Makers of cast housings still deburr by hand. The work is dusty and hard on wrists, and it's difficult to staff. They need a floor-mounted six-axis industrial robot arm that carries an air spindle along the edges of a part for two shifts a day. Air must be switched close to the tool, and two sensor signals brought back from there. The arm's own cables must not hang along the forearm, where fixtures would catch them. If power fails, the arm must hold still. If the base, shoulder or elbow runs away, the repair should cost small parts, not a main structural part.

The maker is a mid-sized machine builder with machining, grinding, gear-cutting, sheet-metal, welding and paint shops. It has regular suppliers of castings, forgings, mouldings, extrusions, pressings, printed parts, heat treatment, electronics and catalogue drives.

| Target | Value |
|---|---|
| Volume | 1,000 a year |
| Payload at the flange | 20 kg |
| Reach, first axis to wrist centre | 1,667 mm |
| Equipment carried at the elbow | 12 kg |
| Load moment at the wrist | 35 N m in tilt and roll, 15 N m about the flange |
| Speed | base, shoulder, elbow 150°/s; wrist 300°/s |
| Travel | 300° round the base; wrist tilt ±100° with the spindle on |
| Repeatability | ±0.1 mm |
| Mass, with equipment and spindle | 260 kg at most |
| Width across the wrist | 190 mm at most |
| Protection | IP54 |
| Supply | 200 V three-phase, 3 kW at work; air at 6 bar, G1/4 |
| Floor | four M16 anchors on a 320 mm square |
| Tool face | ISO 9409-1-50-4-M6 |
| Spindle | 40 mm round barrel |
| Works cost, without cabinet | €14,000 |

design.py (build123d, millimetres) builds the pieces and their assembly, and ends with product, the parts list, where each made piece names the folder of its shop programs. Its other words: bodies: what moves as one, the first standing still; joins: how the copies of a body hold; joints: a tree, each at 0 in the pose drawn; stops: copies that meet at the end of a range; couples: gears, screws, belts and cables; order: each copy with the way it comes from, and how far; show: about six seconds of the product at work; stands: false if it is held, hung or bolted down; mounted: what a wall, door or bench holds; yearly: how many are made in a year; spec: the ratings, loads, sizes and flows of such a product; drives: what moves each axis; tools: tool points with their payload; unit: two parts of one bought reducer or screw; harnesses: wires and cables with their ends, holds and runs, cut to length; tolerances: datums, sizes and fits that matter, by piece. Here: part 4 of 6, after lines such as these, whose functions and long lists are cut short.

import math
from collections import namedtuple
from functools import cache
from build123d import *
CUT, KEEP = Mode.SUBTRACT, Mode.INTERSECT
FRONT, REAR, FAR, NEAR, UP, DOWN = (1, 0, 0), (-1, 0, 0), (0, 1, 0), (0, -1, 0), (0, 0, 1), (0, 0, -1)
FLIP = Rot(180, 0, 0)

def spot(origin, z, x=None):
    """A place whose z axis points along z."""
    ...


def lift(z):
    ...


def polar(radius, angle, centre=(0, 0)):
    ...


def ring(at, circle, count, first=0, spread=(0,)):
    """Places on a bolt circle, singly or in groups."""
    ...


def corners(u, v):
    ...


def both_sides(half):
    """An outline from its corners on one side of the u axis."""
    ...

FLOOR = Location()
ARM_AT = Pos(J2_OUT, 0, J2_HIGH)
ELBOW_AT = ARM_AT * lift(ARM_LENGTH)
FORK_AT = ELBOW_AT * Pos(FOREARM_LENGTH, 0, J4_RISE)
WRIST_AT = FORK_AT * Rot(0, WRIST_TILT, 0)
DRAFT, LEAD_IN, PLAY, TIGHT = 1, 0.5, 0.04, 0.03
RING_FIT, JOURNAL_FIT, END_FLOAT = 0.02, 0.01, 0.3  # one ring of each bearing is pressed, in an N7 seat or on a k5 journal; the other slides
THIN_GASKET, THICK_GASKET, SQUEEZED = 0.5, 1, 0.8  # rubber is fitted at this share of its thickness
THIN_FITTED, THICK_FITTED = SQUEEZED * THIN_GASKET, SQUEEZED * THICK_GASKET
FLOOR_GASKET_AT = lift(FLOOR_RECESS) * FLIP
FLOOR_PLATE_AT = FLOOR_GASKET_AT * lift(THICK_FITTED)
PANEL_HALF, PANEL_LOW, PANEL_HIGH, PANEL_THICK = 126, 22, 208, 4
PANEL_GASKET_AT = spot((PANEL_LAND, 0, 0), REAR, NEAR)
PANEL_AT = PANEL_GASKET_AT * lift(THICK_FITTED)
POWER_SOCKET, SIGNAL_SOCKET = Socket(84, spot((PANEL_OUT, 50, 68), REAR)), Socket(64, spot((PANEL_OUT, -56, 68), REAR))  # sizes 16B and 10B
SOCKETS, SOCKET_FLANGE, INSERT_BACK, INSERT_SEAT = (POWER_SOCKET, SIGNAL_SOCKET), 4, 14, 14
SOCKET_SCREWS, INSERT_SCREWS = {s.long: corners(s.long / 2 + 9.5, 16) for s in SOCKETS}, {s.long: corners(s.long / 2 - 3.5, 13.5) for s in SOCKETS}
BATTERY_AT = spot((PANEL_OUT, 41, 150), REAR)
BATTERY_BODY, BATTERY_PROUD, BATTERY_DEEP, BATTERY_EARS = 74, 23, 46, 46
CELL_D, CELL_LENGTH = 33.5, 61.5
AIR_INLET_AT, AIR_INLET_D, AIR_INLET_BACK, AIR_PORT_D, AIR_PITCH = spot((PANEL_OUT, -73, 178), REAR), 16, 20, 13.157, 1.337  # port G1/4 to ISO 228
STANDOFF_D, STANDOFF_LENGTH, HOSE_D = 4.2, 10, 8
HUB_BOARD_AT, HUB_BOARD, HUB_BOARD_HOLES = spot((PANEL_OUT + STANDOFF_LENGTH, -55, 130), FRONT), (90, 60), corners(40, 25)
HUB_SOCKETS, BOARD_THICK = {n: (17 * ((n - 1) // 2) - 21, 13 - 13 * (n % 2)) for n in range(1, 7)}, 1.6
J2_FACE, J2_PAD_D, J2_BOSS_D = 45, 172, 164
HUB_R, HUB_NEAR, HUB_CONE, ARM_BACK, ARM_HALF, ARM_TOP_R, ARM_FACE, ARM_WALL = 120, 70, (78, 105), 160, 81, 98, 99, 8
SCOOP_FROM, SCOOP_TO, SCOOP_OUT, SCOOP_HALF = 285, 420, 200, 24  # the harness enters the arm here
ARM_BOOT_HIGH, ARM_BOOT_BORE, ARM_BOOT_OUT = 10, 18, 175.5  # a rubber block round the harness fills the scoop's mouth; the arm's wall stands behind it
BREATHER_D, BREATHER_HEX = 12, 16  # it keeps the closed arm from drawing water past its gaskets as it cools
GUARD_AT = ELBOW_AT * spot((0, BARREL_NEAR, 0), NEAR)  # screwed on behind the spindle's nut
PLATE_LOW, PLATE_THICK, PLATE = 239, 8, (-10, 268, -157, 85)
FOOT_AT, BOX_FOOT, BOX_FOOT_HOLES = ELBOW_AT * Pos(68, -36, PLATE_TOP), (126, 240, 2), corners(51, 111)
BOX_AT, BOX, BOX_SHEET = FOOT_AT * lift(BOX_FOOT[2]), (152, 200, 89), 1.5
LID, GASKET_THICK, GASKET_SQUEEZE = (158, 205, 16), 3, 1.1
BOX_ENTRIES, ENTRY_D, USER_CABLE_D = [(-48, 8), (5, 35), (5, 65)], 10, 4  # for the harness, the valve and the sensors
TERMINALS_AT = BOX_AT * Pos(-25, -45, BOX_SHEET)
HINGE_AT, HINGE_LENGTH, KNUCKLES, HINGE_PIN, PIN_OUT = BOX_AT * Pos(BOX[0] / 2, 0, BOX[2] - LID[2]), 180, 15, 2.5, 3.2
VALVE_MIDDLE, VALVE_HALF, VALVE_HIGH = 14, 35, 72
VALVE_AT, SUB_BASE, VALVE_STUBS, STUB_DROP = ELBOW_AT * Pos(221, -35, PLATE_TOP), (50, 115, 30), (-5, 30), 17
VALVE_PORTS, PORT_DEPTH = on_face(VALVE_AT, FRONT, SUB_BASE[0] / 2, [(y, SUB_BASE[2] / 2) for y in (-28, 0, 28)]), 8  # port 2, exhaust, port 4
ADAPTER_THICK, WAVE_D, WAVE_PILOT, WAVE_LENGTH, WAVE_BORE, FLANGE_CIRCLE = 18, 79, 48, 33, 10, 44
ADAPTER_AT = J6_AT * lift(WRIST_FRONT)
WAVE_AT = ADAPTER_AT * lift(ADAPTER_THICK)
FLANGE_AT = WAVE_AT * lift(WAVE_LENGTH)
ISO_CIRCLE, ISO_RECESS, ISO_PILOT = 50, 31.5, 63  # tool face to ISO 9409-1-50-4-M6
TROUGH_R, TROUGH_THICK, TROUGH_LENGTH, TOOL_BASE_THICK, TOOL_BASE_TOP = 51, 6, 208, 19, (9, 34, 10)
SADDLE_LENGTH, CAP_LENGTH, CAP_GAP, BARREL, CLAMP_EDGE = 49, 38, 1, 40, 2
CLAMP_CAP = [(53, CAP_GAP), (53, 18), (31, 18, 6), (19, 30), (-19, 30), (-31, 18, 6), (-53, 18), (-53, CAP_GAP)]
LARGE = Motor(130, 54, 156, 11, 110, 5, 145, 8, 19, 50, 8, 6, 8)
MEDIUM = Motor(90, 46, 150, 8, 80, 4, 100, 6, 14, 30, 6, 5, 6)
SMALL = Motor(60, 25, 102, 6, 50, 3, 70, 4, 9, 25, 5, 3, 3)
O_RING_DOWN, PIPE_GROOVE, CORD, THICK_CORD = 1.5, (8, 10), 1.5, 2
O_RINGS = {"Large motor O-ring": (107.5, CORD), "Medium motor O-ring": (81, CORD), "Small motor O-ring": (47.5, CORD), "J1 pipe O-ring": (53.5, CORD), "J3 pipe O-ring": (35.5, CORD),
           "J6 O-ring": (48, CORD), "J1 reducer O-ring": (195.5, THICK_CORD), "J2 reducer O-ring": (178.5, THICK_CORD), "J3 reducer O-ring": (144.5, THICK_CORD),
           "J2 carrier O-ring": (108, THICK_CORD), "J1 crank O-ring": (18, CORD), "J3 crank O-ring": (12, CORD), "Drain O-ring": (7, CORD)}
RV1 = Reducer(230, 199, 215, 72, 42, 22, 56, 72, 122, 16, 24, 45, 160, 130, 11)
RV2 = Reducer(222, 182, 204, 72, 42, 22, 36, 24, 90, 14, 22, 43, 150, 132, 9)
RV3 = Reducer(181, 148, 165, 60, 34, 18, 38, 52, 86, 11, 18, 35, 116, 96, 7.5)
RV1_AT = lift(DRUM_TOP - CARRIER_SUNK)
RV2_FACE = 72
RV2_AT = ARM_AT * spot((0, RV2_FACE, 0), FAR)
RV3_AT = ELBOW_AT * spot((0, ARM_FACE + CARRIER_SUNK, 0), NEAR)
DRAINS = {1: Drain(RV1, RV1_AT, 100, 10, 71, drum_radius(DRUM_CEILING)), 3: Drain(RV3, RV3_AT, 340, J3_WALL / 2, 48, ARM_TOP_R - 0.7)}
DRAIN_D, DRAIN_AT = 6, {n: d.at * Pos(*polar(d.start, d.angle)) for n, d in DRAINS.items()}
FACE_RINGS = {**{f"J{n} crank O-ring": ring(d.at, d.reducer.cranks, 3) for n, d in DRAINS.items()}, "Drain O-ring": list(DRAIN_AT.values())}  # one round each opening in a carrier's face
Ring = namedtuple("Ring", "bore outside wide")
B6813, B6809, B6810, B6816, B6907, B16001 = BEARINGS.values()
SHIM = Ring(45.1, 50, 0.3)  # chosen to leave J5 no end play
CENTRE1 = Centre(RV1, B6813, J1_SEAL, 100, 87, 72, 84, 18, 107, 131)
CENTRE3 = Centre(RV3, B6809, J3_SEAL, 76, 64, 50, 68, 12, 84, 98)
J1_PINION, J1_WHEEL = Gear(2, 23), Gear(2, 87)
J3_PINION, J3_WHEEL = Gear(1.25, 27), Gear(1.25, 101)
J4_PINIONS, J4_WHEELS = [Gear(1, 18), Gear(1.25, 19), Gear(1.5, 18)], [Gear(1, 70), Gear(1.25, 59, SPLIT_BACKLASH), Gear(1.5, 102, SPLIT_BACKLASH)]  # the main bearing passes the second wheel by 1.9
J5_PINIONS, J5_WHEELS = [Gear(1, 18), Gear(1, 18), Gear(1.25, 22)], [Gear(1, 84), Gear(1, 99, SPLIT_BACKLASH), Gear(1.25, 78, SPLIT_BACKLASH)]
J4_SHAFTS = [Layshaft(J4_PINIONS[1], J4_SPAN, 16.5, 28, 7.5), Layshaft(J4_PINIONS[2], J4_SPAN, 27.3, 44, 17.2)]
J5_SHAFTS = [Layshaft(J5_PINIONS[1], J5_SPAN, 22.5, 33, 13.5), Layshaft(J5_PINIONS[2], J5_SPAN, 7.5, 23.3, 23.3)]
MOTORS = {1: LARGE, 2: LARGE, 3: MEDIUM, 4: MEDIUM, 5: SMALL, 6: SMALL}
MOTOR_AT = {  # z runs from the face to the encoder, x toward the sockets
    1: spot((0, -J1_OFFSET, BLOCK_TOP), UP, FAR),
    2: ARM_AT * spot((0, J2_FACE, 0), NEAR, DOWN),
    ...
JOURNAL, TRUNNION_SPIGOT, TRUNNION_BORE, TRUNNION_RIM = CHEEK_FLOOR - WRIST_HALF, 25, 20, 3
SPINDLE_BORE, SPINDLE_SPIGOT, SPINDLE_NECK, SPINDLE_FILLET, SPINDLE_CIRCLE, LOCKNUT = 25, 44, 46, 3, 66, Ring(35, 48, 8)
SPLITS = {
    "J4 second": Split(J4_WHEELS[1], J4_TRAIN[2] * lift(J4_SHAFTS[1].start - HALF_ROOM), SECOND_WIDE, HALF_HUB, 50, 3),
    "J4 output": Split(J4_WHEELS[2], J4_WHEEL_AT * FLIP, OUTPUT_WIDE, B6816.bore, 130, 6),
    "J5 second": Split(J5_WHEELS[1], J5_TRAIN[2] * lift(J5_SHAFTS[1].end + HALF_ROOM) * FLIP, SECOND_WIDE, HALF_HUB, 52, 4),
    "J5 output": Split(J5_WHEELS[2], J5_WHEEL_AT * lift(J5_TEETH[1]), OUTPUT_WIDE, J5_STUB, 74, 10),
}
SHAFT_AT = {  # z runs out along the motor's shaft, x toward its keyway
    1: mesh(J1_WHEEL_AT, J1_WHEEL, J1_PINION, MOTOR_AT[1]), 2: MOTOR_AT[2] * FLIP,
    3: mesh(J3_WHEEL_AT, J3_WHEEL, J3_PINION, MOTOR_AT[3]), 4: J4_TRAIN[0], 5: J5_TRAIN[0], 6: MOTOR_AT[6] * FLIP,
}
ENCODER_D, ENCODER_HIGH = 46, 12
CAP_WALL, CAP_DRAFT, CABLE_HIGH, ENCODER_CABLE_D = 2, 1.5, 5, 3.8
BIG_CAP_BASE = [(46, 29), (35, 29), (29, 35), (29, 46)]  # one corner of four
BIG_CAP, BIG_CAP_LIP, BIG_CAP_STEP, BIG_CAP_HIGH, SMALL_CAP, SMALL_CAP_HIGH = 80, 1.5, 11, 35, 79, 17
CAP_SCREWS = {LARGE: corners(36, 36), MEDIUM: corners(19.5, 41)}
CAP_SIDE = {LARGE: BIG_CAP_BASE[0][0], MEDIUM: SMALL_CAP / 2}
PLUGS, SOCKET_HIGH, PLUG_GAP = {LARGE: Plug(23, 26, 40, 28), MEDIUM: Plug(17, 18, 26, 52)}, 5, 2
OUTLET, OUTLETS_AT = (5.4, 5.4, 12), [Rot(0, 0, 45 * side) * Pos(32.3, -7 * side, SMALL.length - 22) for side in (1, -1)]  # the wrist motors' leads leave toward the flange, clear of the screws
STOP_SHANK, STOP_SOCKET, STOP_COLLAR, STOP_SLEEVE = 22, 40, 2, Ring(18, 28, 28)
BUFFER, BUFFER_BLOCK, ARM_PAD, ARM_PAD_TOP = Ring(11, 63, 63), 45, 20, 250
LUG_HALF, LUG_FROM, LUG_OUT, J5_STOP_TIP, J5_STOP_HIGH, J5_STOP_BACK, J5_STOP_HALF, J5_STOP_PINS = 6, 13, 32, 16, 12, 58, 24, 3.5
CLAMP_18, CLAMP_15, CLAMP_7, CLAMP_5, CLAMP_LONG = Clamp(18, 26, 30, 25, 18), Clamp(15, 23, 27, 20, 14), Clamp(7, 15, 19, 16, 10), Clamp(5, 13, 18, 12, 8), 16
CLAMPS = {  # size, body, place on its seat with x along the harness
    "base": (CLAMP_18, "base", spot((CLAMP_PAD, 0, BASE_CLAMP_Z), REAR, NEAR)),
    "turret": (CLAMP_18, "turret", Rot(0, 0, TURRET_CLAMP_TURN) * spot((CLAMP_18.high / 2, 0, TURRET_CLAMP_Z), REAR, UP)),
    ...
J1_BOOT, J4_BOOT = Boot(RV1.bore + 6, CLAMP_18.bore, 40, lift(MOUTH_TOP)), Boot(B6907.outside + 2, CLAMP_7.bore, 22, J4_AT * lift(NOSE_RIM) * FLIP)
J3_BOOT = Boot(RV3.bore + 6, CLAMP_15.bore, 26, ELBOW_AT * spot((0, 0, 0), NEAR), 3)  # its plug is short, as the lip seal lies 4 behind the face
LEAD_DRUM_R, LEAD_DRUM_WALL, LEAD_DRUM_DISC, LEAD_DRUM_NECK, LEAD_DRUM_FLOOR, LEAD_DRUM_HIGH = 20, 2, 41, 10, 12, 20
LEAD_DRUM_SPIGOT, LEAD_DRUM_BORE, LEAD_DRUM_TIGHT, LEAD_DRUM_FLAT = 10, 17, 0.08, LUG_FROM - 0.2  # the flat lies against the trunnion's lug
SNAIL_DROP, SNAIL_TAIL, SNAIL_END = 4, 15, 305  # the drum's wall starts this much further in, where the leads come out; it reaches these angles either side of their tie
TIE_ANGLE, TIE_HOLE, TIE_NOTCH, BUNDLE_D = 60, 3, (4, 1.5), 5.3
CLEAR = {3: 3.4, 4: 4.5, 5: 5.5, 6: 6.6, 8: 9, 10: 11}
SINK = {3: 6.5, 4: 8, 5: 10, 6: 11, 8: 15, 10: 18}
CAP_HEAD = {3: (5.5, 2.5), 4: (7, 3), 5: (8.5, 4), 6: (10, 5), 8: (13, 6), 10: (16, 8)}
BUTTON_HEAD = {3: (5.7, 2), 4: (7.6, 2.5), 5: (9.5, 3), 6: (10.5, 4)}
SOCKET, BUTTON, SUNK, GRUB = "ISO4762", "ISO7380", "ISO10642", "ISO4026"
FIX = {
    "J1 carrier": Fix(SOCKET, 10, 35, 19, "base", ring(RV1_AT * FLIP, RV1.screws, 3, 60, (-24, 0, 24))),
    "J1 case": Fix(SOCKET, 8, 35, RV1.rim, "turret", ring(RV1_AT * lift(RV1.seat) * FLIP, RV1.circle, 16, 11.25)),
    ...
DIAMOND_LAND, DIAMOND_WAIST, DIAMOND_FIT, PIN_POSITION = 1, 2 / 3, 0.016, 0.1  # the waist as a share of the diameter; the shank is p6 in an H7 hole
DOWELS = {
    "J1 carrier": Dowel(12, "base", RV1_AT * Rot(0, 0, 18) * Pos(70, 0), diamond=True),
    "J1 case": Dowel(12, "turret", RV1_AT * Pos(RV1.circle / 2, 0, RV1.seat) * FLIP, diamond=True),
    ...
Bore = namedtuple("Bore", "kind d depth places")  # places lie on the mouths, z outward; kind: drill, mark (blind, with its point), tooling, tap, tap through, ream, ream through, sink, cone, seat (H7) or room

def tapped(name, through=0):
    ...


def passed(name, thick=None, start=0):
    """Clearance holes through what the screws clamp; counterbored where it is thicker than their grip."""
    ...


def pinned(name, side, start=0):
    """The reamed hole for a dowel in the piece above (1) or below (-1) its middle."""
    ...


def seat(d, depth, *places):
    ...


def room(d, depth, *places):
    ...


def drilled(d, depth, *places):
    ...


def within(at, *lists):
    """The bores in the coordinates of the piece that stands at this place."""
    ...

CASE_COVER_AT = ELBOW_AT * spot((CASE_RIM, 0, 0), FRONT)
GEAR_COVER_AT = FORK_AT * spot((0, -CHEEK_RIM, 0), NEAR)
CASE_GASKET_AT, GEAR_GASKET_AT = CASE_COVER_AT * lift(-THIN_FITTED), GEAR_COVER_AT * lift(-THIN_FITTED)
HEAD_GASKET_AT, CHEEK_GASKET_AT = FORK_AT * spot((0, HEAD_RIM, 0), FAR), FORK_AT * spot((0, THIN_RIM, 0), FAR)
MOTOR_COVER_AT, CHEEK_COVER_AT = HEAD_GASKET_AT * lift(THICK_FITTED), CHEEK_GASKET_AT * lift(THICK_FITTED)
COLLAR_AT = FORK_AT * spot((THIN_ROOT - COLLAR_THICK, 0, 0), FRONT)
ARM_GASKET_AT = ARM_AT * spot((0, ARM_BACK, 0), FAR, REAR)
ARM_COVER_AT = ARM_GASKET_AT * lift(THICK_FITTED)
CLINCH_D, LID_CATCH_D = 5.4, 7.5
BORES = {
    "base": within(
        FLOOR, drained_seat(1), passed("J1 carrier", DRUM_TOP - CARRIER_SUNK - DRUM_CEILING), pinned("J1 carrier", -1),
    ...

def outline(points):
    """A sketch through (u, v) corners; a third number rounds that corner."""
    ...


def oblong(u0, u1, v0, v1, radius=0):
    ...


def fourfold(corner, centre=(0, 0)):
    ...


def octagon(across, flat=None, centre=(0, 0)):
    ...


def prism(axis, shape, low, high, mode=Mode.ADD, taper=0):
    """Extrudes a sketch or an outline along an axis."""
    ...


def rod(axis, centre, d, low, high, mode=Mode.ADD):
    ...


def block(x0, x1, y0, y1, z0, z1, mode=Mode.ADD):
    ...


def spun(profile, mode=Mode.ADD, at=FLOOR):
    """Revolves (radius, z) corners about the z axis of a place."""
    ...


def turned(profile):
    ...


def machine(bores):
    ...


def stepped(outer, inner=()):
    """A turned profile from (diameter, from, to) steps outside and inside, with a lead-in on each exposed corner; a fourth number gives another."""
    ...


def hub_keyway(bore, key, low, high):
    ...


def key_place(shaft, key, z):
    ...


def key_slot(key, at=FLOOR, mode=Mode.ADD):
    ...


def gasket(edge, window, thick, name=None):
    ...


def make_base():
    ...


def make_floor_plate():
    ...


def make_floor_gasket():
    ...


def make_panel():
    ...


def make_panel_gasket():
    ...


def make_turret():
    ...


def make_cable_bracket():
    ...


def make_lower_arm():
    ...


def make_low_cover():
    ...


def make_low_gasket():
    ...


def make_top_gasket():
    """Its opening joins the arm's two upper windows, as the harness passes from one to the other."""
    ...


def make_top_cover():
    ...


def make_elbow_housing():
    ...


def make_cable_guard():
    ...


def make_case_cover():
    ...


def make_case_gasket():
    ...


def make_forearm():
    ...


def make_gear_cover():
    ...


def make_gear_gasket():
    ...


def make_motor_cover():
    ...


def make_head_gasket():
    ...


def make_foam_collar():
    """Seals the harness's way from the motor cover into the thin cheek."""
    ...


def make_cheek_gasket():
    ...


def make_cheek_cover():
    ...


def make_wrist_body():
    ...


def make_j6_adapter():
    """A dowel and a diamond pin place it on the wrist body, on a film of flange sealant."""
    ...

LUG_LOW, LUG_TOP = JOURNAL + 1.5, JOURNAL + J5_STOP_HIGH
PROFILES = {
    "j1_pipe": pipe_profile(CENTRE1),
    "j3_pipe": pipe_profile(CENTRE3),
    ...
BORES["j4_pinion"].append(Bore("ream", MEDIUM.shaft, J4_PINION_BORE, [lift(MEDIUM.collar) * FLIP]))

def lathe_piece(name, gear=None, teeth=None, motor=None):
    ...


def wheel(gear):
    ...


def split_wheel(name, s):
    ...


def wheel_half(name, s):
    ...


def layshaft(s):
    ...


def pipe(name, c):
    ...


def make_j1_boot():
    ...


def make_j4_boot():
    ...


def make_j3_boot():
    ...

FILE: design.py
def make_arm_boot():
    with BuildPart() as p:
        prism("z", oblong(7 - SCOOP_HALF, SCOOP_HALF - 7, ARM_BACK, SCOOP_OUT - 7), 0, ARM_BOOT_HIGH)
        rod("z", (0, ARM_BOOT_OUT), ARM_BOOT_BORE, 0, ARM_BOOT_HIGH, CUT)
    return p.part


def make_stop_post():
    return lathe_piece("stop_post")


def make_j3_stop_post():
    return lathe_piece("j3_stop_post")


def make_stop_sleeve():
    return make_thin_ring(STOP_SLEEVE)


def make_j1_pipe():
    return pipe("j1_pipe", CENTRE1)


def make_j3_pipe():
    return pipe("j3_pipe", CENTRE3)


def make_j1_pinion():
    return lathe_piece("j1_pinion", J1_PINION, motor=LARGE)


def make_j3_pinion():
    return lathe_piece("j3_pinion", J3_PINION, motor=MEDIUM)


def make_j4_pinion():
    return lathe_piece("j4_pinion", J4_PINIONS[0], motor=MEDIUM)


def make_j5_pinion():
    return lathe_piece("j5_pinion", J5_PINIONS[0], motor=SMALL)


def make_j1_centre_gear():
    return lathe_piece("j1_centre_gear", J1_WHEEL, (0, CENTRE1.wide))


def make_j3_centre_gear():
    return lathe_piece("j3_centre_gear", J3_WHEEL, (0, CENTRE3.wide))


def make_j4_first_wheel():
    return wheel(J4_WHEELS[0])


def make_j4_second_wheel():
    return split_wheel("j4_second_wheel", SPLITS["J4 second"])


def make_j4_second_half():
    return wheel_half("j4_second_half", SPLITS["J4 second"])


def make_j5_first_wheel():
    return wheel(J5_WHEELS[0])


def make_j5_second_wheel():
    return split_wheel("j5_second_wheel", SPLITS["J5 second"])


def make_j5_second_half():
    return wheel_half("j5_second_half", SPLITS["J5 second"])


def make_j4_first_shaft():
    return layshaft(J4_SHAFTS[0])


def make_j4_second_shaft():
    return layshaft(J4_SHAFTS[1])


def make_j5_first_shaft():
    return layshaft(J5_SHAFTS[0])


def make_j5_second_shaft():
    return layshaft(J5_SHAFTS[1])


def make_j4_output_gear():
    return split_wheel("j4_output_gear", SPLITS["J4 output"])


def make_j4_output_half():
    return wheel_half("j4_output_half", SPLITS["J4 output"])


def make_j5_output_gear():
    return split_wheel("j5_output_gear", SPLITS["J5 output"])


def make_j5_output_half():
    return wheel_half("j5_output_half", SPLITS["J5 output"])


def make_j4_spindle():
    return lathe_piece("j4_spindle")


def make_j5_hub():
    return lathe_piece("j5_hub")


LUG = oblong(LUG_FROM, LUG_OUT + 3, -LUG_HALF, LUG_HALF, 2)


def trunnion_rim():
    with BuildSketch() as s:
        Circle(SHIM.outside / 2)
        add(outline(LUG))
        fillet(s.vertices().filter_by_position(Axis.X, LUG_FROM + 3, LUG_OUT), 2)
    return s.sketch


def make_trunnion():
    with BuildPart() as rim:
        prism("z", trunnion_rim(), -4, JOURNAL + TRUNNION_RIM)
        prism("z", LUG, LUG_LOW, LUG_TOP)
    with BuildPart() as p:
        add(lathe_piece("trunnion"))
        add(rim.part, mode=KEEP)
    return p.part


def snail():
    """The wall of the leads' drum: half a turn rises from the tie to the full radius, and the rest is round."""
    r = LEAD_DRUM_R - LEAD_DRUM_WALL / 2
    rising = Edge.make_three_point_arc(*[polar(r - SNAIL_DROP / 2, a, polar(-SNAIL_DROP / 2, TIE_ANGLE)) for a in (TIE_ANGLE + SNAIL_TAIL, TIE_ANGLE - 90, TIE_ANGLE - 180)])
    with BuildSketch() as s:
        SlotArc(rising, LEAD_DRUM_WALL)
        SlotArc(Edge.make_three_point_arc(*[polar(r, TIE_ANGLE - a) for a in (180, 240, SNAIL_END)]), LEAD_DRUM_WALL)
    return s.sketch


def make_lead_drum():
    with BuildPart() as p:
        spun(PROFILES["lead_drum"])
        rod("z", (0, 0), 2 * LEAD_DRUM_DISC, LEAD_DRUM_FLOOR, LEAD_DRUM_HIGH, CUT)
        prism("z", snail(), LEAD_DRUM_FLOOR, LEAD_DRUM_HIGH)
        block(LEAD_DRUM_FLAT, LEAD_DRUM_R, -LEAD_DRUM_R, LEAD_DRUM_R, 0, LEAD_DRUM_NECK, CUT)
        with Locations(Rot(0, 0, TIE_ANGLE) * Pos(LEAD_DRUM_R - SNAIL_DROP, 0, LEAD_DRUM_HIGH)):
            Box(4 * LEAD_DRUM_WALL, TIE_NOTCH[0], 2 * TIE_NOTCH[1], mode=CUT)
        machine(BORES["lead_drum"])
    return p.part


def make_tool_flange():
    return lathe_piece("tool_flange")


# ---------------------------------------------------------------- encoders
def cap_body(m, wall=0):
    """A cap's outside, or with a wall the room inside it."""
    with BuildPart() as p:
        if m is LARGE and not wall:
            prism("z", fourfold([(u + BIG_CAP_LIP, v + BIG_CAP_LIP) for u, v in BIG_CAP_BASE]), 0, CAP_WALL)
            prism("x", grommet_notch(2.5), 0, BIG_CAP, CUT)
        if m is LARGE:
            prism("z", fourfold([(u - wall, v - wall) for u, v in BIG_CAP_BASE]), 0, BIG_CAP_STEP - wall, taper=CAP_DRAFT)
            prism("z", octagon(BIG_CAP - 2 * wall), 0, BIG_CAP_HIGH - wall, taper=CAP_DRAFT)
        else:
            prism("z", octagon(SMALL_CAP - 2 * wall), 0, SMALL_CAP_HIGH - wall, taper=CAP_DRAFT)
        fillet(p.edges().group_by(Axis.Z)[-1], 1)
        if not wall:
            with BuildSketch():
                for u, v in CAP_SCREWS[m]:
                    with Locations((0.93 * u, 0.93 * v)):
                        SlotCenterToCenter(0.14 * math.hypot(u, v), 7, rotation=math.degrees(math.atan2(v, u)))
            extrude(amount=CAP_WALL)
    return p.part


def grommet_notch(grow=0):
    return [(-4.5 - grow, 0), (4.5 + grow, 0), (4 + grow, 8.5, 2), (-4 - grow, 8.5, 2)]


def cap_room(m):
    with BuildPart() as p:
        add(cap_body(m, CAP_WALL))
        prism("x", grommet_notch(), CAP_SIDE[m] - 5, CAP_SIDE[m] + 1)
        for centre in CAP_SCREWS[m]:
            rod("z", centre, CLEAR[3], 0, CAP_WALL)
    return p.part


def cap(m):
    with BuildPart() as p:
        add(cap_body(m))
        add(cap_room(m), mode=CUT)
    return p.part


def make_large_cap():
    return cap(LARGE)


def make_small_cap():
    return cap(MEDIUM)


def make_large_cap_gasket():
    return gasket(octagon(2 * (CAP_SIDE[LARGE] + BIG_CAP_LIP), 64), fourfold([(u - 4, v - 4) for u, v in BIG_CAP_BASE]), THIN_GASKET, "large_cap_gasket")


def make_small_cap_gasket():
    return gasket(octagon(MEDIUM.frame, MEDIUM.flat - 2), octagon(SMALL_CAP - 8), THIN_GASKET, "small_cap_gasket")


def make_hub_board():
    with BuildPart() as p:
        with BuildSketch():
            Rectangle(*HUB_BOARD)
        extrude(amount=BOARD_THICK)
        with Locations(*HUB_BOARD_HOLES):
            Hole(1.6)
    return p.part


# ---------------------------------------------------------------- equipment on the elbow
def make_elbow_plate():
    with BuildPart() as p:
        prism("z", oblong(*PLATE, 12), 0, PLATE_THICK)
        machine(BORES["elbow_plate"])
    return p.part


def make_box_foot():
    with BuildPart() as p:
        with BuildSketch():
            RectangleRounded(*BOX_FOOT[:2], 8)
            with Locations((32, -BOX[1] / 2 - 7)):
                SlotOverall(14, 4, mode=CUT)
        extrude(amount=BOX_FOOT[2])
        machine(BORES["box_foot"])
    return p.part


WING_GAP, WING_FROM = BOX_SHEET + 0.2, 2 * BOX_SHEET + 2


def tray(wide, long, high):
    """A sheet with four sides folded up; above the reliefs the sides reach into the corners, whose seams are drawn unwelded"""
    t = BOX_SHEET
    for axis, half, run in (("y", wide / 2, long / 2), ("x", long / 2, wide / 2)):
        prism(axis, [(-half, high), (-half, 0, 2 * t), (half, 0, 2 * t), (half, high), (half - t, high), (half - t, t, t), (t - half, t, t), (t - half, high)], 2 * t - run, run - 2 * t)
        for side in (1, -1):
            prism(axis, oblong(side * half, side * (half - t), WING_FROM, high), WING_GAP - run, run - WING_GAP)


def make_junction_box():
    with BuildPart() as p:
        tray(*BOX)
        machine(BORES["junction_box"])
    return p.part


def make_box_lid():
    with BuildPart() as p:
        tray(*LID)
        machine(BORES["box_lid"])
    return p.part


GASKET, GASKET_WINDOW = (oblong(inset - BOX[0] / 2, BOX[0] / 2 - inset, inset - BOX[1] / 2, BOX[1] / 2 - inset, 3) for inset in (0.25, 9))


def make_lid_gasket():
    return gasket(GASKET, GASKET_WINDOW, GASKET_THICK)


# ---------------------------------------------------------------- spindle bracket
def half_disc(radius):
    with BuildSketch() as s:
        Circle(radius)
        Rectangle(2 * radius, radius, align=(Align.CENTER, Align.MIN), mode=CUT)
    return s.sketch


def make_tool_base():
    with BuildPart() as p:
        with BuildSketch():
            add(half_disc(TROUGH_R))
            add(outline([(TROUGH_R, 0), TOOL_BASE_TOP, (-TOOL_BASE_TOP[0], *TOOL_BASE_TOP[1:]), (-TROUGH_R, 0)]))
        extrude(amount=TOOL_BASE_THICK)
        spun(stepped([(ISO_RECESS - PLAY, -5, 1)]))
        machine(BORES["tool_base"])
    return p.part


def make_trough():
    with BuildPart() as p:
        with BuildSketch():
            add(half_disc(TROUGH_R + TROUGH_THICK))
            Circle(TROUGH_R, mode=CUT)
        extrude(amount=TROUGH_LENGTH)
    return p.part


def make_tool_saddle():
    with BuildPart() as p:
        with BuildSketch():
            add(half_disc(TROUGH_R))
            Circle(BARREL / 2, mode=CUT)
        extrude(amount=SADDLE_LENGTH)
        chamfer(p.edges().group_by(Axis.Z)[0], CLAMP_EDGE)
        machine(BORES["tool_saddle"])
    return p.part


def make_clamp_cap():
    with BuildPart() as p:
        with BuildSketch():
            add(outline(CLAMP_CAP))
            Circle(BARREL / 2, mode=CUT)
        extrude(amount=CAP_LENGTH)
        chamfer(p.edges().group_by(Axis.Z)[0], CLAMP_EDGE)
        machine(BORES["clamp_cap"])
    return p.part


# ---------------------------------------------------------------- bought: servo motors
def motor_inside(m):
    """Bore, journal, and the spans along the axis of the two bearings, the stator and the brake."""
    end, wide = m.length - (22 if m is SMALL else 10), m.frame // 12
    return m.frame - 14, m.shaft + 6, [(3, 3 + wide), (end - wide, end)], (wide + 8, 0.62 * end), (0.68 * end, end - wide - 2)


def make_motor_frame(m):
    bore, journal, bearings, _, brake = motor_inside(m)
    with BuildPart() as p:
        with BuildSketch():
            add(outline(octagon(m.frame, m.flat)))
            if m is MEDIUM:
                with PolarLocations(m.circle / 2, 4, 45):
                    Circle(6, mode=CUT)
        extrude(amount=m.length)
        with BuildSketch(Plane.XY.offset(m.length - 9)):  # the seam of the rear shield
            Rectangle(m.frame, m.frame)
            add(outline(octagon(m.frame - 1.2, m.flat - 0.5)), mode=CUT)
        extrude(amount=0.8, mode=CUT)
        prism("z", octagon(m.frame, m.frame - 2 * m.bolt), 0, m.flange)
        spun(stepped([(m.pilot - PLAY, -m.spigot, 1)]))
        machine(drilled(CLEAR[m.bolt], m.flange, *ring(lift(m.flange), m.circle, 4, 45)))
        rod("z", (0, 0), bore, bearings[0][1] + 1, brake[1], CUT)
        rod("z", (0, 0), 2 * journal, bearings[0][0], bearings[1][1], CUT)
        rod("z", (0, 0), journal + 1, -m.spigot, m.length - (10 if m is SMALL else 0), CUT)
        if m is not MEDIUM:
            spun(oblong(m.pilot / 2 - 1.2, m.pilot / 2, -O_RING_DOWN - 1, 1 - O_RING_DOWN), CUT)
        if m is SMALL:
            rod("z", (0, 0), bore, m.length - 19, m.length - 2, CUT)
            with Locations(*OUTLETS_AT):
                Box(*OUTLET, align=(Align.CENTER, Align.CENTER, Align.MIN))
        else:
            rod("x", (0, m.length - PLUGS[m].back), PLUGS[m].thread, m.frame / 2 - 1, m.frame / 2 + SOCKET_HIGH)
            machine(motor_threads(m))
    return p.part


def motor_threads(m):
    n = 1 if m is LARGE else 3
    return within(MOTOR_AT[n], tapped(f"cap {n}"))


def shaft_thread(m):
    return [Bore("tap", m.end_screw, 2.5 * m.end_screw, [lift(-m.reach) * FLIP])]


def motor_key(m):
    return key_place(m.shaft, m.key, (m.collar + m.reach) / 2)


def make_motor_rotor(m):
    bore, journal, bearings, stator, brake = motor_inside(m)
    disc = brake[0] + 4
    with BuildPart() as p:
        spun(stepped([(m.shaft - 0.02, -m.reach, -m.collar), (journal, -m.collar, stator[0]), (0.55 * bore, *stator), (journal, stator[1], disc), (0.7 * bore, disc, disc + 3),
                      (journal, disc + 3, bearings[1][1]), (8, bearings[1][1], m.length + (-6 if m is SMALL else 3.5))]))
        key_slot(m.key, FLIP * motor_key(m), CUT)
        machine(shaft_thread(m))
    return p.part


def make_motor_stator(m):
    bore, _, _, (low, high), _ = motor_inside(m)
    head = m.frame / 10
    return turned(stepped([(0.9 * bore, low, low + head, 2), (bore, low + head, high - head, 0), (0.9 * bore, high - head, high, 2)], [(0.55 * bore + 1.2, low, high, 2)]))


def make_motor_brake(m):
    bore, journal, _, _, (low, high) = motor_inside(m)
    return turned(stepped([(0.85 * bore, low, high)], [(journal + 3, low, low + 3.8, 0), (0.7 * bore + 2, low + 3.8, low + 7.2, 0), (journal + 3, low + 7.2, high, 0)]))


def make_ring(bore, outside, wide):
    return turned(stepped([(outside, 0, wide, 0.3)], [(bore, 0, wide, 0)]))


def make_thin_ring(r):
    return turned(oblong(r.bore / 2, r.outside / 2, 0, r.wide))


def make_motor_bearing(m):
    _, journal, ((low, high), _), _, _ = motor_inside(m)
    return make_ring(journal + PLAY, 2 * journal, high - low)


def make_motor_encoder(m):
    with BuildPart() as p:
        spun(stepped([(ENCODER_D, m.length, m.length + ENCODER_HIGH, 1)]))
        rod("z", (0, 0), 9, m.length, m.length + 4, CUT)
        with Locations((ENCODER_D / 2, 0, m.length + CABLE_HIGH)):
            Box(6.4, 10.4, 4.5, mode=CUT)
    return p.part


def make_power_plug(plug):
    with BuildPart() as p:
        spun(stepped([(plug.d + 2, 0, plug.d + PLUG_GAP + 1, 2)]))
        spun(stepped([(plug.d - 2, 0, plug.length - 8), (plug.d, plug.length - 8, plug.length, 1.5)]), at=spot((0, 0, plug.d / 2 + PLUG_GAP), FRONT))
        rod("z", (0, 0), plug.thread, 0, SOCKET_HIGH + 1, CUT)
    return p.part


def make_cap_grommet():
    with BuildPart() as p:
        prism("x", grommet_notch(), -CAP_WALL - 0.3, 0)
        prism("x", grommet_notch(2), 0, 1.2)
        prism("x", grommet_notch(2), -CAP_WALL - 1.5, -CAP_WALL - 0.3)
        rod("x", (0, CABLE_HIGH - THIN_FITTED), ENCODER_CABLE_D, -5, 2, CUT)
    return p.part


# ---------------------------------------------------------------- bought: reducers, without their teeth and ring pins
ECCENTRIC = 1.2

REDUCER_BORES = {
    "J1 case": within(RV1_AT, passed("J1 case"), pinned("J1 case", 1)),
    "J2 case": within(RV2_AT, tapped("J2 case", RV2.rim), pinned("J2 case", 1)),
    "J3 case": within(RV3_AT, passed("J3 case"), pinned("J3 case", 1)),
    "J1 carrier": within(RV1_AT, tapped("J1 carrier"), tapped("J1 pipe"), pinned("J1 carrier", 1), drilled(DRAIN_D, RV1.high, DRAIN_AT[1] * FLIP)),
    "J2 carrier": within(RV2_AT, tapped("J2 carrier"), pinned("J2 carrier", 1)),
    "J3 carrier": within(RV3_AT, tapped("J3 carrier"), tapped("J3 pipe"), pinned("J3 carrier", 1), drilled(DRAIN_D, RV3.high, DRAIN_AT[3] * FLIP)),
    **{f"J{n} cycloid disc": within(d.at, drilled(DRAIN_D, d.reducer.high, DRAIN_AT[n] * FLIP)) for n, d in DRAINS.items()},
    "J1 input": within(RV1_AT, tapped("J1 wheel", CENTRE1.seat - RV1.high - 2)),
    "J3 input": within(RV3_AT, tapped("J3 wheel", CENTRE3.seat - RV3.high - 2)),
    "J6 circular spline": within(WAVE_AT, tapped("wave case")),
    "J6 flexspline": within(WAVE_AT, tapped("flange"), pinned("flange", 1)),
}


def race(rv):
    """The ring between carrier and case that a main bearing fills."""
    return Ring(rv.carrier, rv.pilot - 14, rv.row)


def disc_thick(rv):
    return (rv.hold - rv.plate) / 2 - 0.55


def make_reducer_case(rv, name):
    low, lip, top = rv.seat - rv.rim, rv.hold + race(rv).wide, rv.high - 9
    with BuildPart() as p:
        spun(stepped([(rv.pilot, 6, low), (rv.flange, low, rv.seat), (rv.pilot - PLAY, rv.seat, top)], [(race(rv).outside, 6, lip), (race(rv).bore + 2, lip, top)]))
        spun(oblong(rv.pilot / 2 - 1.6, rv.pilot / 2, rv.seat + 3.6, rv.seat + 6.4), CUT)
        machine(REDUCER_BORES[name])
    return p.part


def make_reducer_carrier(rv, name, centre=None):
    top = rv.high - 10
    with BuildPart() as p:
        spun(stepped([(race(rv).bore - PLAY, 0, rv.plate)], [(rv.bore, 0, rv.plate)]))
        spun(stepped([(race(rv).bore - PLAY, rv.hold, top)], [(rv.bore + 4, rv.hold, top)]))
        with BuildSketch(Plane.XY.offset(rv.plate)), PolarLocations(rv.cranks / 2, 3, 60):
            Circle(rv.crank)
        extrude(amount=rv.hold - rv.plate)
        with PolarLocations(rv.cranks / 2, 3):
            Hole(rv.crank / 2)
        if centre:
            rod("z", (0, 0), centre.bearing.outside, top - centre.bearing.wide, top, CUT)
        machine(REDUCER_BORES[name])
    return p.part


def make_cycloid_disc(rv, name=None):
    with BuildPart() as p:
        with BuildSketch():
            Circle(race(rv).outside / 2 - ECCENTRIC - 0.3)
            Circle(rv.bore / 2 + 3, mode=CUT)
            with PolarLocations(rv.cranks / 2, 3):
                Circle(rv.crank / 2 + 4, mode=CUT)
            with PolarLocations(rv.cranks / 2, 3, 60):
                Circle(rv.crank + 2, mode=CUT)
        extrude(amount=disc_thick(rv))
        machine(REDUCER_BORES.get(name, []))
    return p.part


def disc_places(rv):
    return [Pos(ECCENTRIC, 0, rv.plate + 0.05), Pos(-ECCENTRIC, 0, rv.hold - 0.05 - disc_thick(rv))]


def make_crankshaft(rv):
    with BuildPart() as p:
        spun(stepped([(rv.crank, 3, rv.high - 8), (rv.cranks - rv.sun - 1, rv.high - 8, rv.high)]))
        for at in disc_places(rv):
            rod("z", (at.position.X, 0), rv.crank + 8, at.position.Z, at.position.Z + disc_thick(rv))
    return p.part


def make_input_sleeve(c, name):
    rv, b = c.reducer, c.bearing
    low, sun, top = rv.high - 9.5 - b.wide, rv.high - 10 + END_FLOAT, c.journal + b.wide
    with BuildPart() as p:
        spun(stepped([(b.bore - PLAY, low, sun), (rv.sun, sun, rv.high + 2), (c.flange, rv.high + 2, c.seat), (c.spigot - PLAY, c.seat, c.journal), (b.bore + JOURNAL_FIT, c.journal, top)],
                     [(rv.bore + 2, low, top)]))
        machine(REDUCER_BORES[name])
    return p.part


def make_j2_input():
    m, end = LARGE, RV2_FACE - J2_FACE + RV2.high
    head = m.reach + FIX["J2 end"].grip
    with BuildPart() as p:
        spun(stepped([(RV2.bore - 3, m.collar, m.reach + 8), (RV2.sun, m.reach + 8, end)], [(m.shaft, m.collar, m.reach + 1), (CLEAR[8], m.reach + 1, head, 0), (SINK[8], head, end)]))
        hub_keyway(m.shaft, m.key, m.collar, m.reach)
    return p.part


def make_circular_spline():
    with BuildPart() as p:
        spun(stepped([(WAVE_PILOT - PLAY, -4, 0), (WAVE_D, 0, WAVE_LENGTH - 1)], [(44.4, -4, 8), (64, 8, WAVE_LENGTH - 1)]))
        machine(REDUCER_BORES["J6 circular spline"])
    return p.part


def make_flexspline():
    with BuildPart() as p:
        spun(stepped([(44, 0, 17, 0), (60, 17, 19.95), (56, 19.95, WAVE_LENGTH)]))
        machine(seat(WAVE_BORE, 4, lift(WAVE_LENGTH)))
        rod("z", (0, 0), 42.6, 0, 17, CUT)
        machine(REDUCER_BORES["J6 flexspline"])
    return p.part


def make_wave_generator():
    m, end = SMALL, SMALL.reach + FIX["J6 end"].grip
    with BuildPart() as p:
        spun(stepped([(18, m.collar, ADAPTER_THICK), (42.4, ADAPTER_THICK, ADAPTER_THICK + 8), (18, ADAPTER_THICK + 8, end)], [(m.shaft, m.collar, m.reach + 0.5), (CLEAR[3], m.reach + 0.5, end, 0)]))
        hub_keyway(m.shaft, m.key, m.collar, m.reach)
    return p.part


# ---------------------------------------------------------------- bought: standard parts
def make_screw(standard, d, length):
    end = min(0.12 * d, 0.6)
    shank = [(0, -length), (d / 2 - end, -length), (d / 2, end - length)]
    if standard == SOCKET:
        (head, key), high = CAP_HEAD[d], d
        top = [(d / 2, 0), (head / 2, 0), (head / 2, 0.9 * d), (head / 2 - 0.1 * d, d)]
    elif standard == BUTTON:
        (head, key), high = BUTTON_HEAD[d], 0.55 * d
        top = [(d / 2, 0), (head / 2, 0), (head / 2, 0.15 * high), (0.41 * head, 0.65 * high), (0.26 * head, high)]
    elif standard == SUNK:
        key, high, top = BUTTON_HEAD[d][1], 0, [(d / 2, -0.62 * d), (1.12 * d, 0)]
    else:
        key, high, top = d / 2, 0, [(d / 2, 0)]
    with BuildPart() as p:
        spun(shank + top + [(0, high)])
        with BuildSketch(Plane.XY.offset(high)):
            RegularPolygon(key / 2, 6, major_radius=False)
        extrude(amount=-0.55 * (high or 0.8 * d), mode=CUT)
    return p.part


def make_dowel(d, length):
    return turned(stepped([(d, 0, length, d / 10)]))


def make_diamond_pin(d, length):
    """A round shank that is pressed in, and a head that bears on two lands."""
    waist, land = DIAMOND_WAIST * d / 2, DIAMOND_LAND / 2
    with BuildPart() as p:
        spun(stepped([(d + DIAMOND_FIT, 0, length / 2, d / 10), (d - PLAY, length / 2, length, d / 10)]))
        with BuildSketch(Plane.XY.offset(length / 2)):
            Circle(d)
            add(outline(both_sides([(waist, land), (land, d / 2 - 0.1), (-land, d / 2 - 0.1), (-waist, land)])), mode=CUT)
            Rectangle(DIAMOND_LAND, d + 1, mode=CUT)
        extrude(amount=length / 2, mode=CUT)
    return p.part


def make_buffer():
    grip = FIX["J2 stops"].grip
    return turned(stepped([(BUFFER.outside, 0, BUFFER.wide, 2)], [(BUFFER.bore, 0, grip, 0), (SINK[10], grip, BUFFER.wide)]))


def make_key(key):
    with BuildPart() as p:
        key_slot(key)
    return p.part


def make_bearing_ring(b, inner):
    r, middle, ball = (b.bore + (0.32 if b is B16001 else 0.4) * (b.outside - b.bore)) / 2 + (0 if inner else 0.05), b.wide / 2, b.wide / 4
    raceway = [(r, 0), (r, middle - ball), (r + 0.7 * ball, middle - 0.3 * ball), (r + 0.7 * ball, middle + 0.3 * ball), (r, middle + ball), (r, b.wide)]
    return turned(raceway + ([(b.bore / 2, b.wide), (b.bore / 2, 0)] if inner else stepped([(b.outside, 0, b.wide, 0.3)])[3::-1]))


def make_lip_seal(s):
    r, out = s.bore / 2, s.outside / 2
    t = min(2, (out - r) / 3)
    return turned([(r + t / 2, s.wide), (out, s.wide), (out, 0), (out - t, 0), (out - t, s.wide - t), (r + 1.5 * t, s.wide - t), (r + 1.25 * t, 1), (r + 0.5, 1), (r - 0.2, 2), (r - 0.2, 2.6)])


def make_o_ring(bore, cord):
    with BuildPart() as p:
        Torus((bore + cord) / 2, cord / 2)
    return p.part


def make_locknut():
    with BuildPart() as p:
        spun(stepped([(LOCKNUT.outside, 0, LOCKNUT.wide - 1), (42, LOCKNUT.wide - 1, LOCKNUT.wide, 0)], [(LOCKNUT.bore, 0, LOCKNUT.wide, 0)]))
        with PolarLocations(LOCKNUT.outside / 2, 4):
            Box(4, 5, 2 * LOCKNUT.wide, mode=CUT)
    return p.part


def make_clamp(c):
    name = next(name for name, (size, _, _) in CLAMPS.items() if size is c)
    with BuildPart() as p:
        prism("x", oblong(-c.span / 2 - 5, c.span / 2 + 5, 0, c.high, 1), -CLAMP_LONG / 2, CLAMP_LONG / 2)
        rod("x", (0, c.high / 2), c.bore, -CLAMP_LONG, CLAMP_LONG, CUT)
        machine(within(CLAMPS[name][2], passed(f"{name} clamp", c.high)))
    return p.part


def socket_threads(long):
    return [Bore("tap", 3, 8, [Pos(*p, INSERT_SEAT) for p in INSERT_SCREWS[long]])]


def insert_outline(long, play=0):
    with BuildSketch() as s:
        Rectangle(long + 2 * play, 20 + 2 * play)
        Rectangle(long - 14 + 2 * play, 34 + 2 * play)
    return s.sketch


def make_panel_socket(long):
    half = long / 2
    with BuildPart() as p:
        with BuildSketch():
            RectangleRounded(long + 29, 43, 4)
            with Locations(*SOCKET_SCREWS[long]):
                Circle(CLEAR[4] / 2, mode=CUT)
        extrude(amount=SOCKET_FLANGE)
        prism("z", oblong(-half - 4.5, half + 4.5, -21.5, 21.5, 5), 0, 28)
        prism("z", oblong(-half - 0.2, half + 0.2, -17.2, 17.2, 2), INSERT_SEAT, 28, CUT)
        prism("z", insert_outline(long, 0.2), 0, INSERT_SEAT, CUT)
        machine(socket_threads(long))
        for x in (10 - half, half - 10):
            for low, high in ((-25, -21), (21, 25)):
                rod("y", (x, 16), 6, low, high)
    return p.part


def make_socket_insert(long):
    contacts = {POWER_SOCKET.long: [(-22, (14.7, 10, 2, 3), 3), (-15, (14.7, 7, 2, 4), 1.4), (15, (6.5, 6, 4, 5), 2)], SIGNAL_SOCKET.long: [(0, (7.5, 4.8, 7, 6), 1.4)]}
    with BuildPart() as p:
        prism("z", insert_outline(long), -INSERT_BACK, 22)
        prism("z", oblong(-long / 2, long / 2, -17, 17, 2), INSERT_SEAT, INSERT_SEAT + FIX["inserts"].grip)
        with Locations(*INSERT_SCREWS[long]):
            Hole(CLEAR[3] / 2)
        for x, grid, radius in contacts[long]:
            with Locations((x, 0, 22)), GridLocations(*grid):
                Hole(radius, 8)
    return p.part


def cell_places():
    return [BATTERY_AT * Pos(*p, BATTERY_PROUD - 3 - CELL_LENGTH) for p in corners(17.6, 17.6)]


def make_battery_case():
    half, top = BATTERY_BODY / 2, BATTERY_PROUD - 3
    with BuildPart() as p:
        prism("z", oblong(-half, half, -half, half, 5), -BATTERY_DEEP, 0)
        prism("z", oblong(-BATTERY_EARS - 7, BATTERY_EARS + 7, -half - 1.5, half + 1.5, 5), 0, top)
        machine(within(BATTERY_AT, room(CELL_D + 0.8, CELL_LENGTH, *[at * lift(CELL_LENGTH) for at in cell_places()]), passed("battery case", top), tapped("battery lid")))
    return p.part


def make_battery_lid():
    with BuildPart() as p:
        prism("z", oblong(-BATTERY_EARS - 7, BATTERY_EARS + 7, -BATTERY_BODY / 2 - 1.5, BATTERY_BODY / 2 + 1.5, 5), BATTERY_PROUD - 3, BATTERY_PROUD)
        machine(within(BATTERY_AT, passed("battery lid")))
    return p.part


def hexagon(across, low, high):
    with BuildSketch() as s:
        RegularPolygon(across / 2, 6, major_radius=False)
    prism("z", s.sketch, low, high)


def make_air_inlet():
    with BuildPart() as p:
        spun(stepped([(AIR_INLET_D, -AIR_INLET_BACK, 0), (18, 0, 32, 1)], [(HOSE_D, -AIR_INLET_BACK, 18, 0), (AIR_PORT_D, 18, 32)]))
        hexagon(21, 0, 6)
        rod("z", (0, 0), HOSE_D, 0, 6, CUT)
    return p.part


def make_air_inlet_nut():
    with BuildPart() as p:
        hexagon(19, -PANEL_THICK - 5, -PANEL_THICK)
        rod("z", (0, 0), AIR_INLET_D, -AIR_INLET_BACK, 0, CUT)
    return p.part


def make_arm_breather():
    with BuildPart() as p:
        spun(stepped([(BREATHER_D, 1 - ARM_WALL, 0.5)]))
        hexagon(BREATHER_HEX, 0, 4)
    return p.part


def make_clinch_nut():
    return turned(stepped([(CLINCH_D, -0.9, 0, 0), (7.9, 0, 2, 0)], [(4, -0.9, 2, 0)]))


def make_box_grommet():
    return turned(stepped([(14, -BOX_SHEET - 1.5, -BOX_SHEET), (ENTRY_D, -BOX_SHEET, 0), (14, 0, 1.5)], [(USER_CABLE_D, -BOX_SHEET - 1.5, 1.5)]))


def make_blind_grommet():
    """It shuts the sensors' entry until their cable pierces it."""
    return turned(stepped([(14, -BOX_SHEET - 1.5, -BOX_SHEET), (ENTRY_D, -BOX_SHEET, 0), (14, 0, 1.5)]))


def make_terminals():
    with BuildPart() as p:
        block(-17.5, 17.5, -32, 32, 0, 5)
        for k in range(6):
            prism("y", [(-21, 5), (21, 5), (21, 26), (10, 34), (-10, 34), (-21, 26)], 6 * k - 17.9, 6 * k - 12.1)
        machine(within(TERMINALS_AT, passed("terminals")))
    return p.part


def make_hinge_leaf(on_lid):
    pitch, step = HINGE_LENGTH / KNUCKLES, (LID[0] - BOX[0]) / 2
    with BuildPart() as p:
        if on_lid:
            block(step, step + 1, -HINGE_LENGTH / 2, HINGE_LENGTH / 2, 3.2, 13)
        else:
            block(0, 1, -HINGE_LENGTH / 2, HINGE_LENGTH / 2, -14, -3.2)
        for k in range(on_lid, KNUCKLES, 2):
            low, high = k * pitch - HINGE_LENGTH / 2 + 0.2, (k + 1) * pitch - HINGE_LENGTH / 2 - 0.2
            rod("y", (PIN_OUT, 0), 6, low, high)
            prism("y", oblong(step, step + 1, 0, 4) if on_lid else oblong(0, 1.5, -4, 0), low, high)
        rod("y", (PIN_OUT, 0), HINGE_PIN + (0.1 if on_lid else -TIGHT), -HINGE_LENGTH / 2, HINGE_LENGTH / 2, CUT)
    return p.part


def make_hinge_pin():
    with BuildPart() as p:
        rod("y", (PIN_OUT, 0), HINGE_PIN, -HINGE_LENGTH / 2, HINGE_LENGTH / 2)
    return p.part


SUB_BASE_BORES = within(VALVE_AT, passed("sub-base", SUB_BASE[2]), tapped("valve"))


def seam(half, y, low, high, size=0.8):
    """The joint of an end plate, over the top and down both sides."""
    prism("y", outline(oblong(-half, half, low, high)) - outline(oblong(size - half, half - size, low, high - size)), y, y + size, CUT)


def make_sub_base():
    """Fed with air and current from below; the working ports and the exhaust, G1/4, are in its side."""
    wide, long, high = SUB_BASE
    with BuildPart() as p:
        prism("z", oblong(-wide / 2, wide / 2, -long / 2, long / 2, 3), 0, high)
        seam(wide / 2, 1.5 - long / 2, 0, high)
        for y, bore in zip(VALVE_STUBS, (HOSE_D, USER_CABLE_D + 1)):
            prism("z", octagon(14, centre=(0, y)), -STUB_DROP - 7, 0)
            rod("x", (y, -STUB_DROP), bore, -7, 0, CUT)
        machine(SUB_BASE_BORES + within(VALVE_AT, room(AIR_PORT_D, PORT_DEPTH, *VALVE_PORTS)))
    return p.part


def make_port_plug():
    return make_screw(GRUB, AIR_PORT_D, PORT_DEPTH - 1)


def make_silencer():
    return turned([(0, -2), (4, -2), (4, 1 - PORT_DEPTH), (AIR_PORT_D / 2, 1 - PORT_DEPTH), (AIR_PORT_D / 2, 0), (0, 0)])


VALVE_NEAR, VALVE_FAR = VALVE_MIDDLE - VALVE_HALF, VALVE_MIDDLE + VALVE_HALF
VALVE_PLAN = oblong(-20, 20, VALVE_NEAR, VALVE_FAR, 2)


def make_valve_body():
    with BuildPart() as p:
        prism("z", VALVE_PLAN, SUB_BASE[2], VALVE_HIGH)
        for y in (VALVE_NEAR + 8, VALVE_FAR - 15):  # seams of the end covers
            block(19, 20, y, y + 1.5, SUB_BASE[2], VALVE_HIGH, CUT)
        machine(within(VALVE_AT, passed("valve", VALVE_HIGH - SUB_BASE[2])))
    return p.part


def make_valve_top():
    with BuildPart() as p:
        prism("z", VALVE_PLAN, VALVE_HIGH, VALVE_HIGH + 6)
        prism("z", oblong(-15, 15, VALVE_FAR, VALVE_FAR + 9, 2), 40, VALVE_HIGH + 5)
    return p.part


def make_valve_solenoid():
    with BuildPart() as p:
        block(-16, 16, VALVE_NEAR - 9, VALVE_NEAR, 32, 74)
        seam(16, VALVE_NEAR - 5, 32, 74)
        prism("z", oblong(-17, 6, VALVE_NEAR - 31, VALVE_NEAR - 8, 2), 32, 66)
        rod("y", (-6, 48), 12, VALVE_NEAR - 37, VALVE_NEAR - 31)
        rod("z", (-6, VALVE_NEAR - 18), 7, 66, 69)
    return p.part


def make_spindle_cap():
    return turned([(4, 0), (10, 0), (10, 4), (9, 5), (12, 15), (13, 15), (13, 19), (40, 28), (40, 50), (30, 50), (30, 58), (4, 58)])


def make_spindle_turbine():
    return turned([(0, 59), (30, 59), (30, 50), (39, 50), (39, 62), (38, 63), (39, 64), (39, 71), (35, 72), (35, 77), (22, 79), (21, 98), (16, 98), (16, 87), (0, 87)])


def make_spindle_barrel():
    r = BARREL / 2
    return turned([(0, 88), (16, 88), (16, 98), (r, 98), (r, 194), (r - 1, 195), (r, 196), (r, 201), (18, 203), (6, 203), (6, 214), (7.5, 214), (7.5, 217), (5.5, 217), (5.5, 227), (0, 227)])


def make_spindle_collet():
    return turned(stepped([(15, 220, 230, 1)], [(11, 220, 228, 0), (3, 228, 230, 0)]))


# ---------------------------------------------------------------- assembly
SIZES = {"Large": LARGE, "Medium": MEDIUM, "Small": SMALL}
SCREW_WORDS = {SOCKET: "Screw", BUTTON: "Button screw", SUNK: "Countersunk screw"}


def screw_name(f):
    return "Grease plug" if f.standard == GRUB else f"{SCREW_WORDS[f.standard]} M{f.d}x{f.length}"


def copies(piece, places):
    return [at * piece for at in places]


def screws(*size):
    return copies(make_screw(*size), [at * lift(f.grip) for f in FIX.values() if f[:3] == size for at in f.places])


def in_motors(m, piece, *offsets, frames=MOTOR_AT):
    return copies(piece, [frames[n] * at for n in frames if MOTORS[n] is m for at in offsets or [FLOOR]])


def motor_bearings(m):
    return in_motors(m, make_motor_bearing(m), *[lift(low) for low, _ in motor_inside(m)[2]])


def main_bearings(rv, at):
    return copies(make_ring(*race(rv)), [at * lift(rv.plate - race(rv).wide), at * lift(rv.hold)])


def reducer_seal(rv, at):
    """Its back is flush with the case, and its lip faces the grease."""
    seal = race(rv)._replace(wide=rv.plate - race(rv).wide - 6.5)
    return at * lift(6 + seal.wide) * FLIP * make_lip_seal(seal)


def input_bearing_at(c, at):
    return at * lift(c.reducer.high - 10 - c.bearing.wide)


def face_rings(name):
    return copies(make_o_ring(*O_RINGS[name]), [at * lift(-SQUEEZED * CORD / 2) for at in FACE_RINGS[name]])


def dowel_name(pin):
    return f"{'Diamond pin' if pin.diamond else 'Dowel'} {pin.d}x{pin.length}"


def dowels(d, length, diamond=False):
    piece = make_diamond_pin(d, length) if diamond else make_dowel(d, length)
    return copies(piece, [pin.at * lift(-length / 2) for pin in DOWELS.values() if (pin.d, pin.length, pin.diamond) == (d, length, diamond)])


def clamps(size):
    return copies(make_clamp(size), [at for c, _, at in CLAMPS.values() if c is size])


if __name__ == "__main__":
    assembly = Compound(children=[
        FLOOR * make_base(),  # Base-1
        FLOOR * make_turret(),  # Turret-1
        ARM_AT * make_lower_arm(),  # Lower arm-1
        ELBOW_AT * make_elbow_housing(),  # Elbow housing-1
        FORK_AT * make_forearm(),  # Forearm-1
        WRIST_AT * make_wrist_body(),  # Wrist body-1
        ADAPTER_AT * make_j6_adapter(),  # J6 adapter-1
        FLANGE_AT * make_tool_flange(),  # Tool flange-1
        PANEL_AT * make_panel(),  # Panel-1
        FLOOR_PLATE_AT * make_floor_plate(),  # Floor plate-1
        FLOOR_GASKET_AT * make_floor_gasket(),  # Floor gasket-1
        J1_BOOT.at * make_j1_boot(),  # J1 boot-1
        J4_BOOT.at * make_j4_boot(),  # J4 boot-1
        J3_BOOT.at * make_j3_boot(),  # J3 boot-1
        ARM_AT * lift(SCOOP_FROM) * make_arm_boot(),  # Arm boot-1
        FLOOR * make_cable_bracket(),  # Cable bracket-1
        ARM_COVER_AT * make_low_cover(),  # Low cover-1
        ARM_COVER_AT * make_top_cover(),  # Top cover-1
        GUARD_AT * make_cable_guard(),  # Cable guard-1
        CASE_COVER_AT * make_case_cover(),  # Case cover-1
        GEAR_COVER_AT * make_gear_cover(),  # Gear cover-1
        CASE_GASKET_AT * make_case_gasket(),  # Case gasket-1
        GEAR_GASKET_AT * make_gear_gasket(),  # Gear gasket-1
        PANEL_GASKET_AT * make_panel_gasket(),  # Panel gasket-1
        HEAD_GASKET_AT * make_head_gasket(),  # Head gasket-1
        CHEEK_GASKET_AT * make_cheek_gasket(),  # Cheek gasket-1
        ARM_GASKET_AT * make_low_gasket(),  # Low gasket-1
        ARM_GASKET_AT * make_top_gasket(),  # Top gasket-1
        COLLAR_AT * make_foam_collar(),  # Foam collar-1
        MOTOR_COVER_AT * make_motor_cover(),  # Motor cover-1
        CHEEK_COVER_AT * make_cheek_cover(),  # Cheek cover-1
        *in_motors(LARGE, make_motor_frame(LARGE)),  # Large motor frame
        *in_motors(LARGE, make_motor_stator(LARGE)),  # Large motor stator
        *in_motors(LARGE, make_motor_rotor(LARGE), FLIP, frames=SHAFT_AT),  # Large motor rotor
        *in_motors(LARGE, make_motor_brake(LARGE)),  # Large motor brake
        *motor_bearings(LARGE),  # Large motor bearing
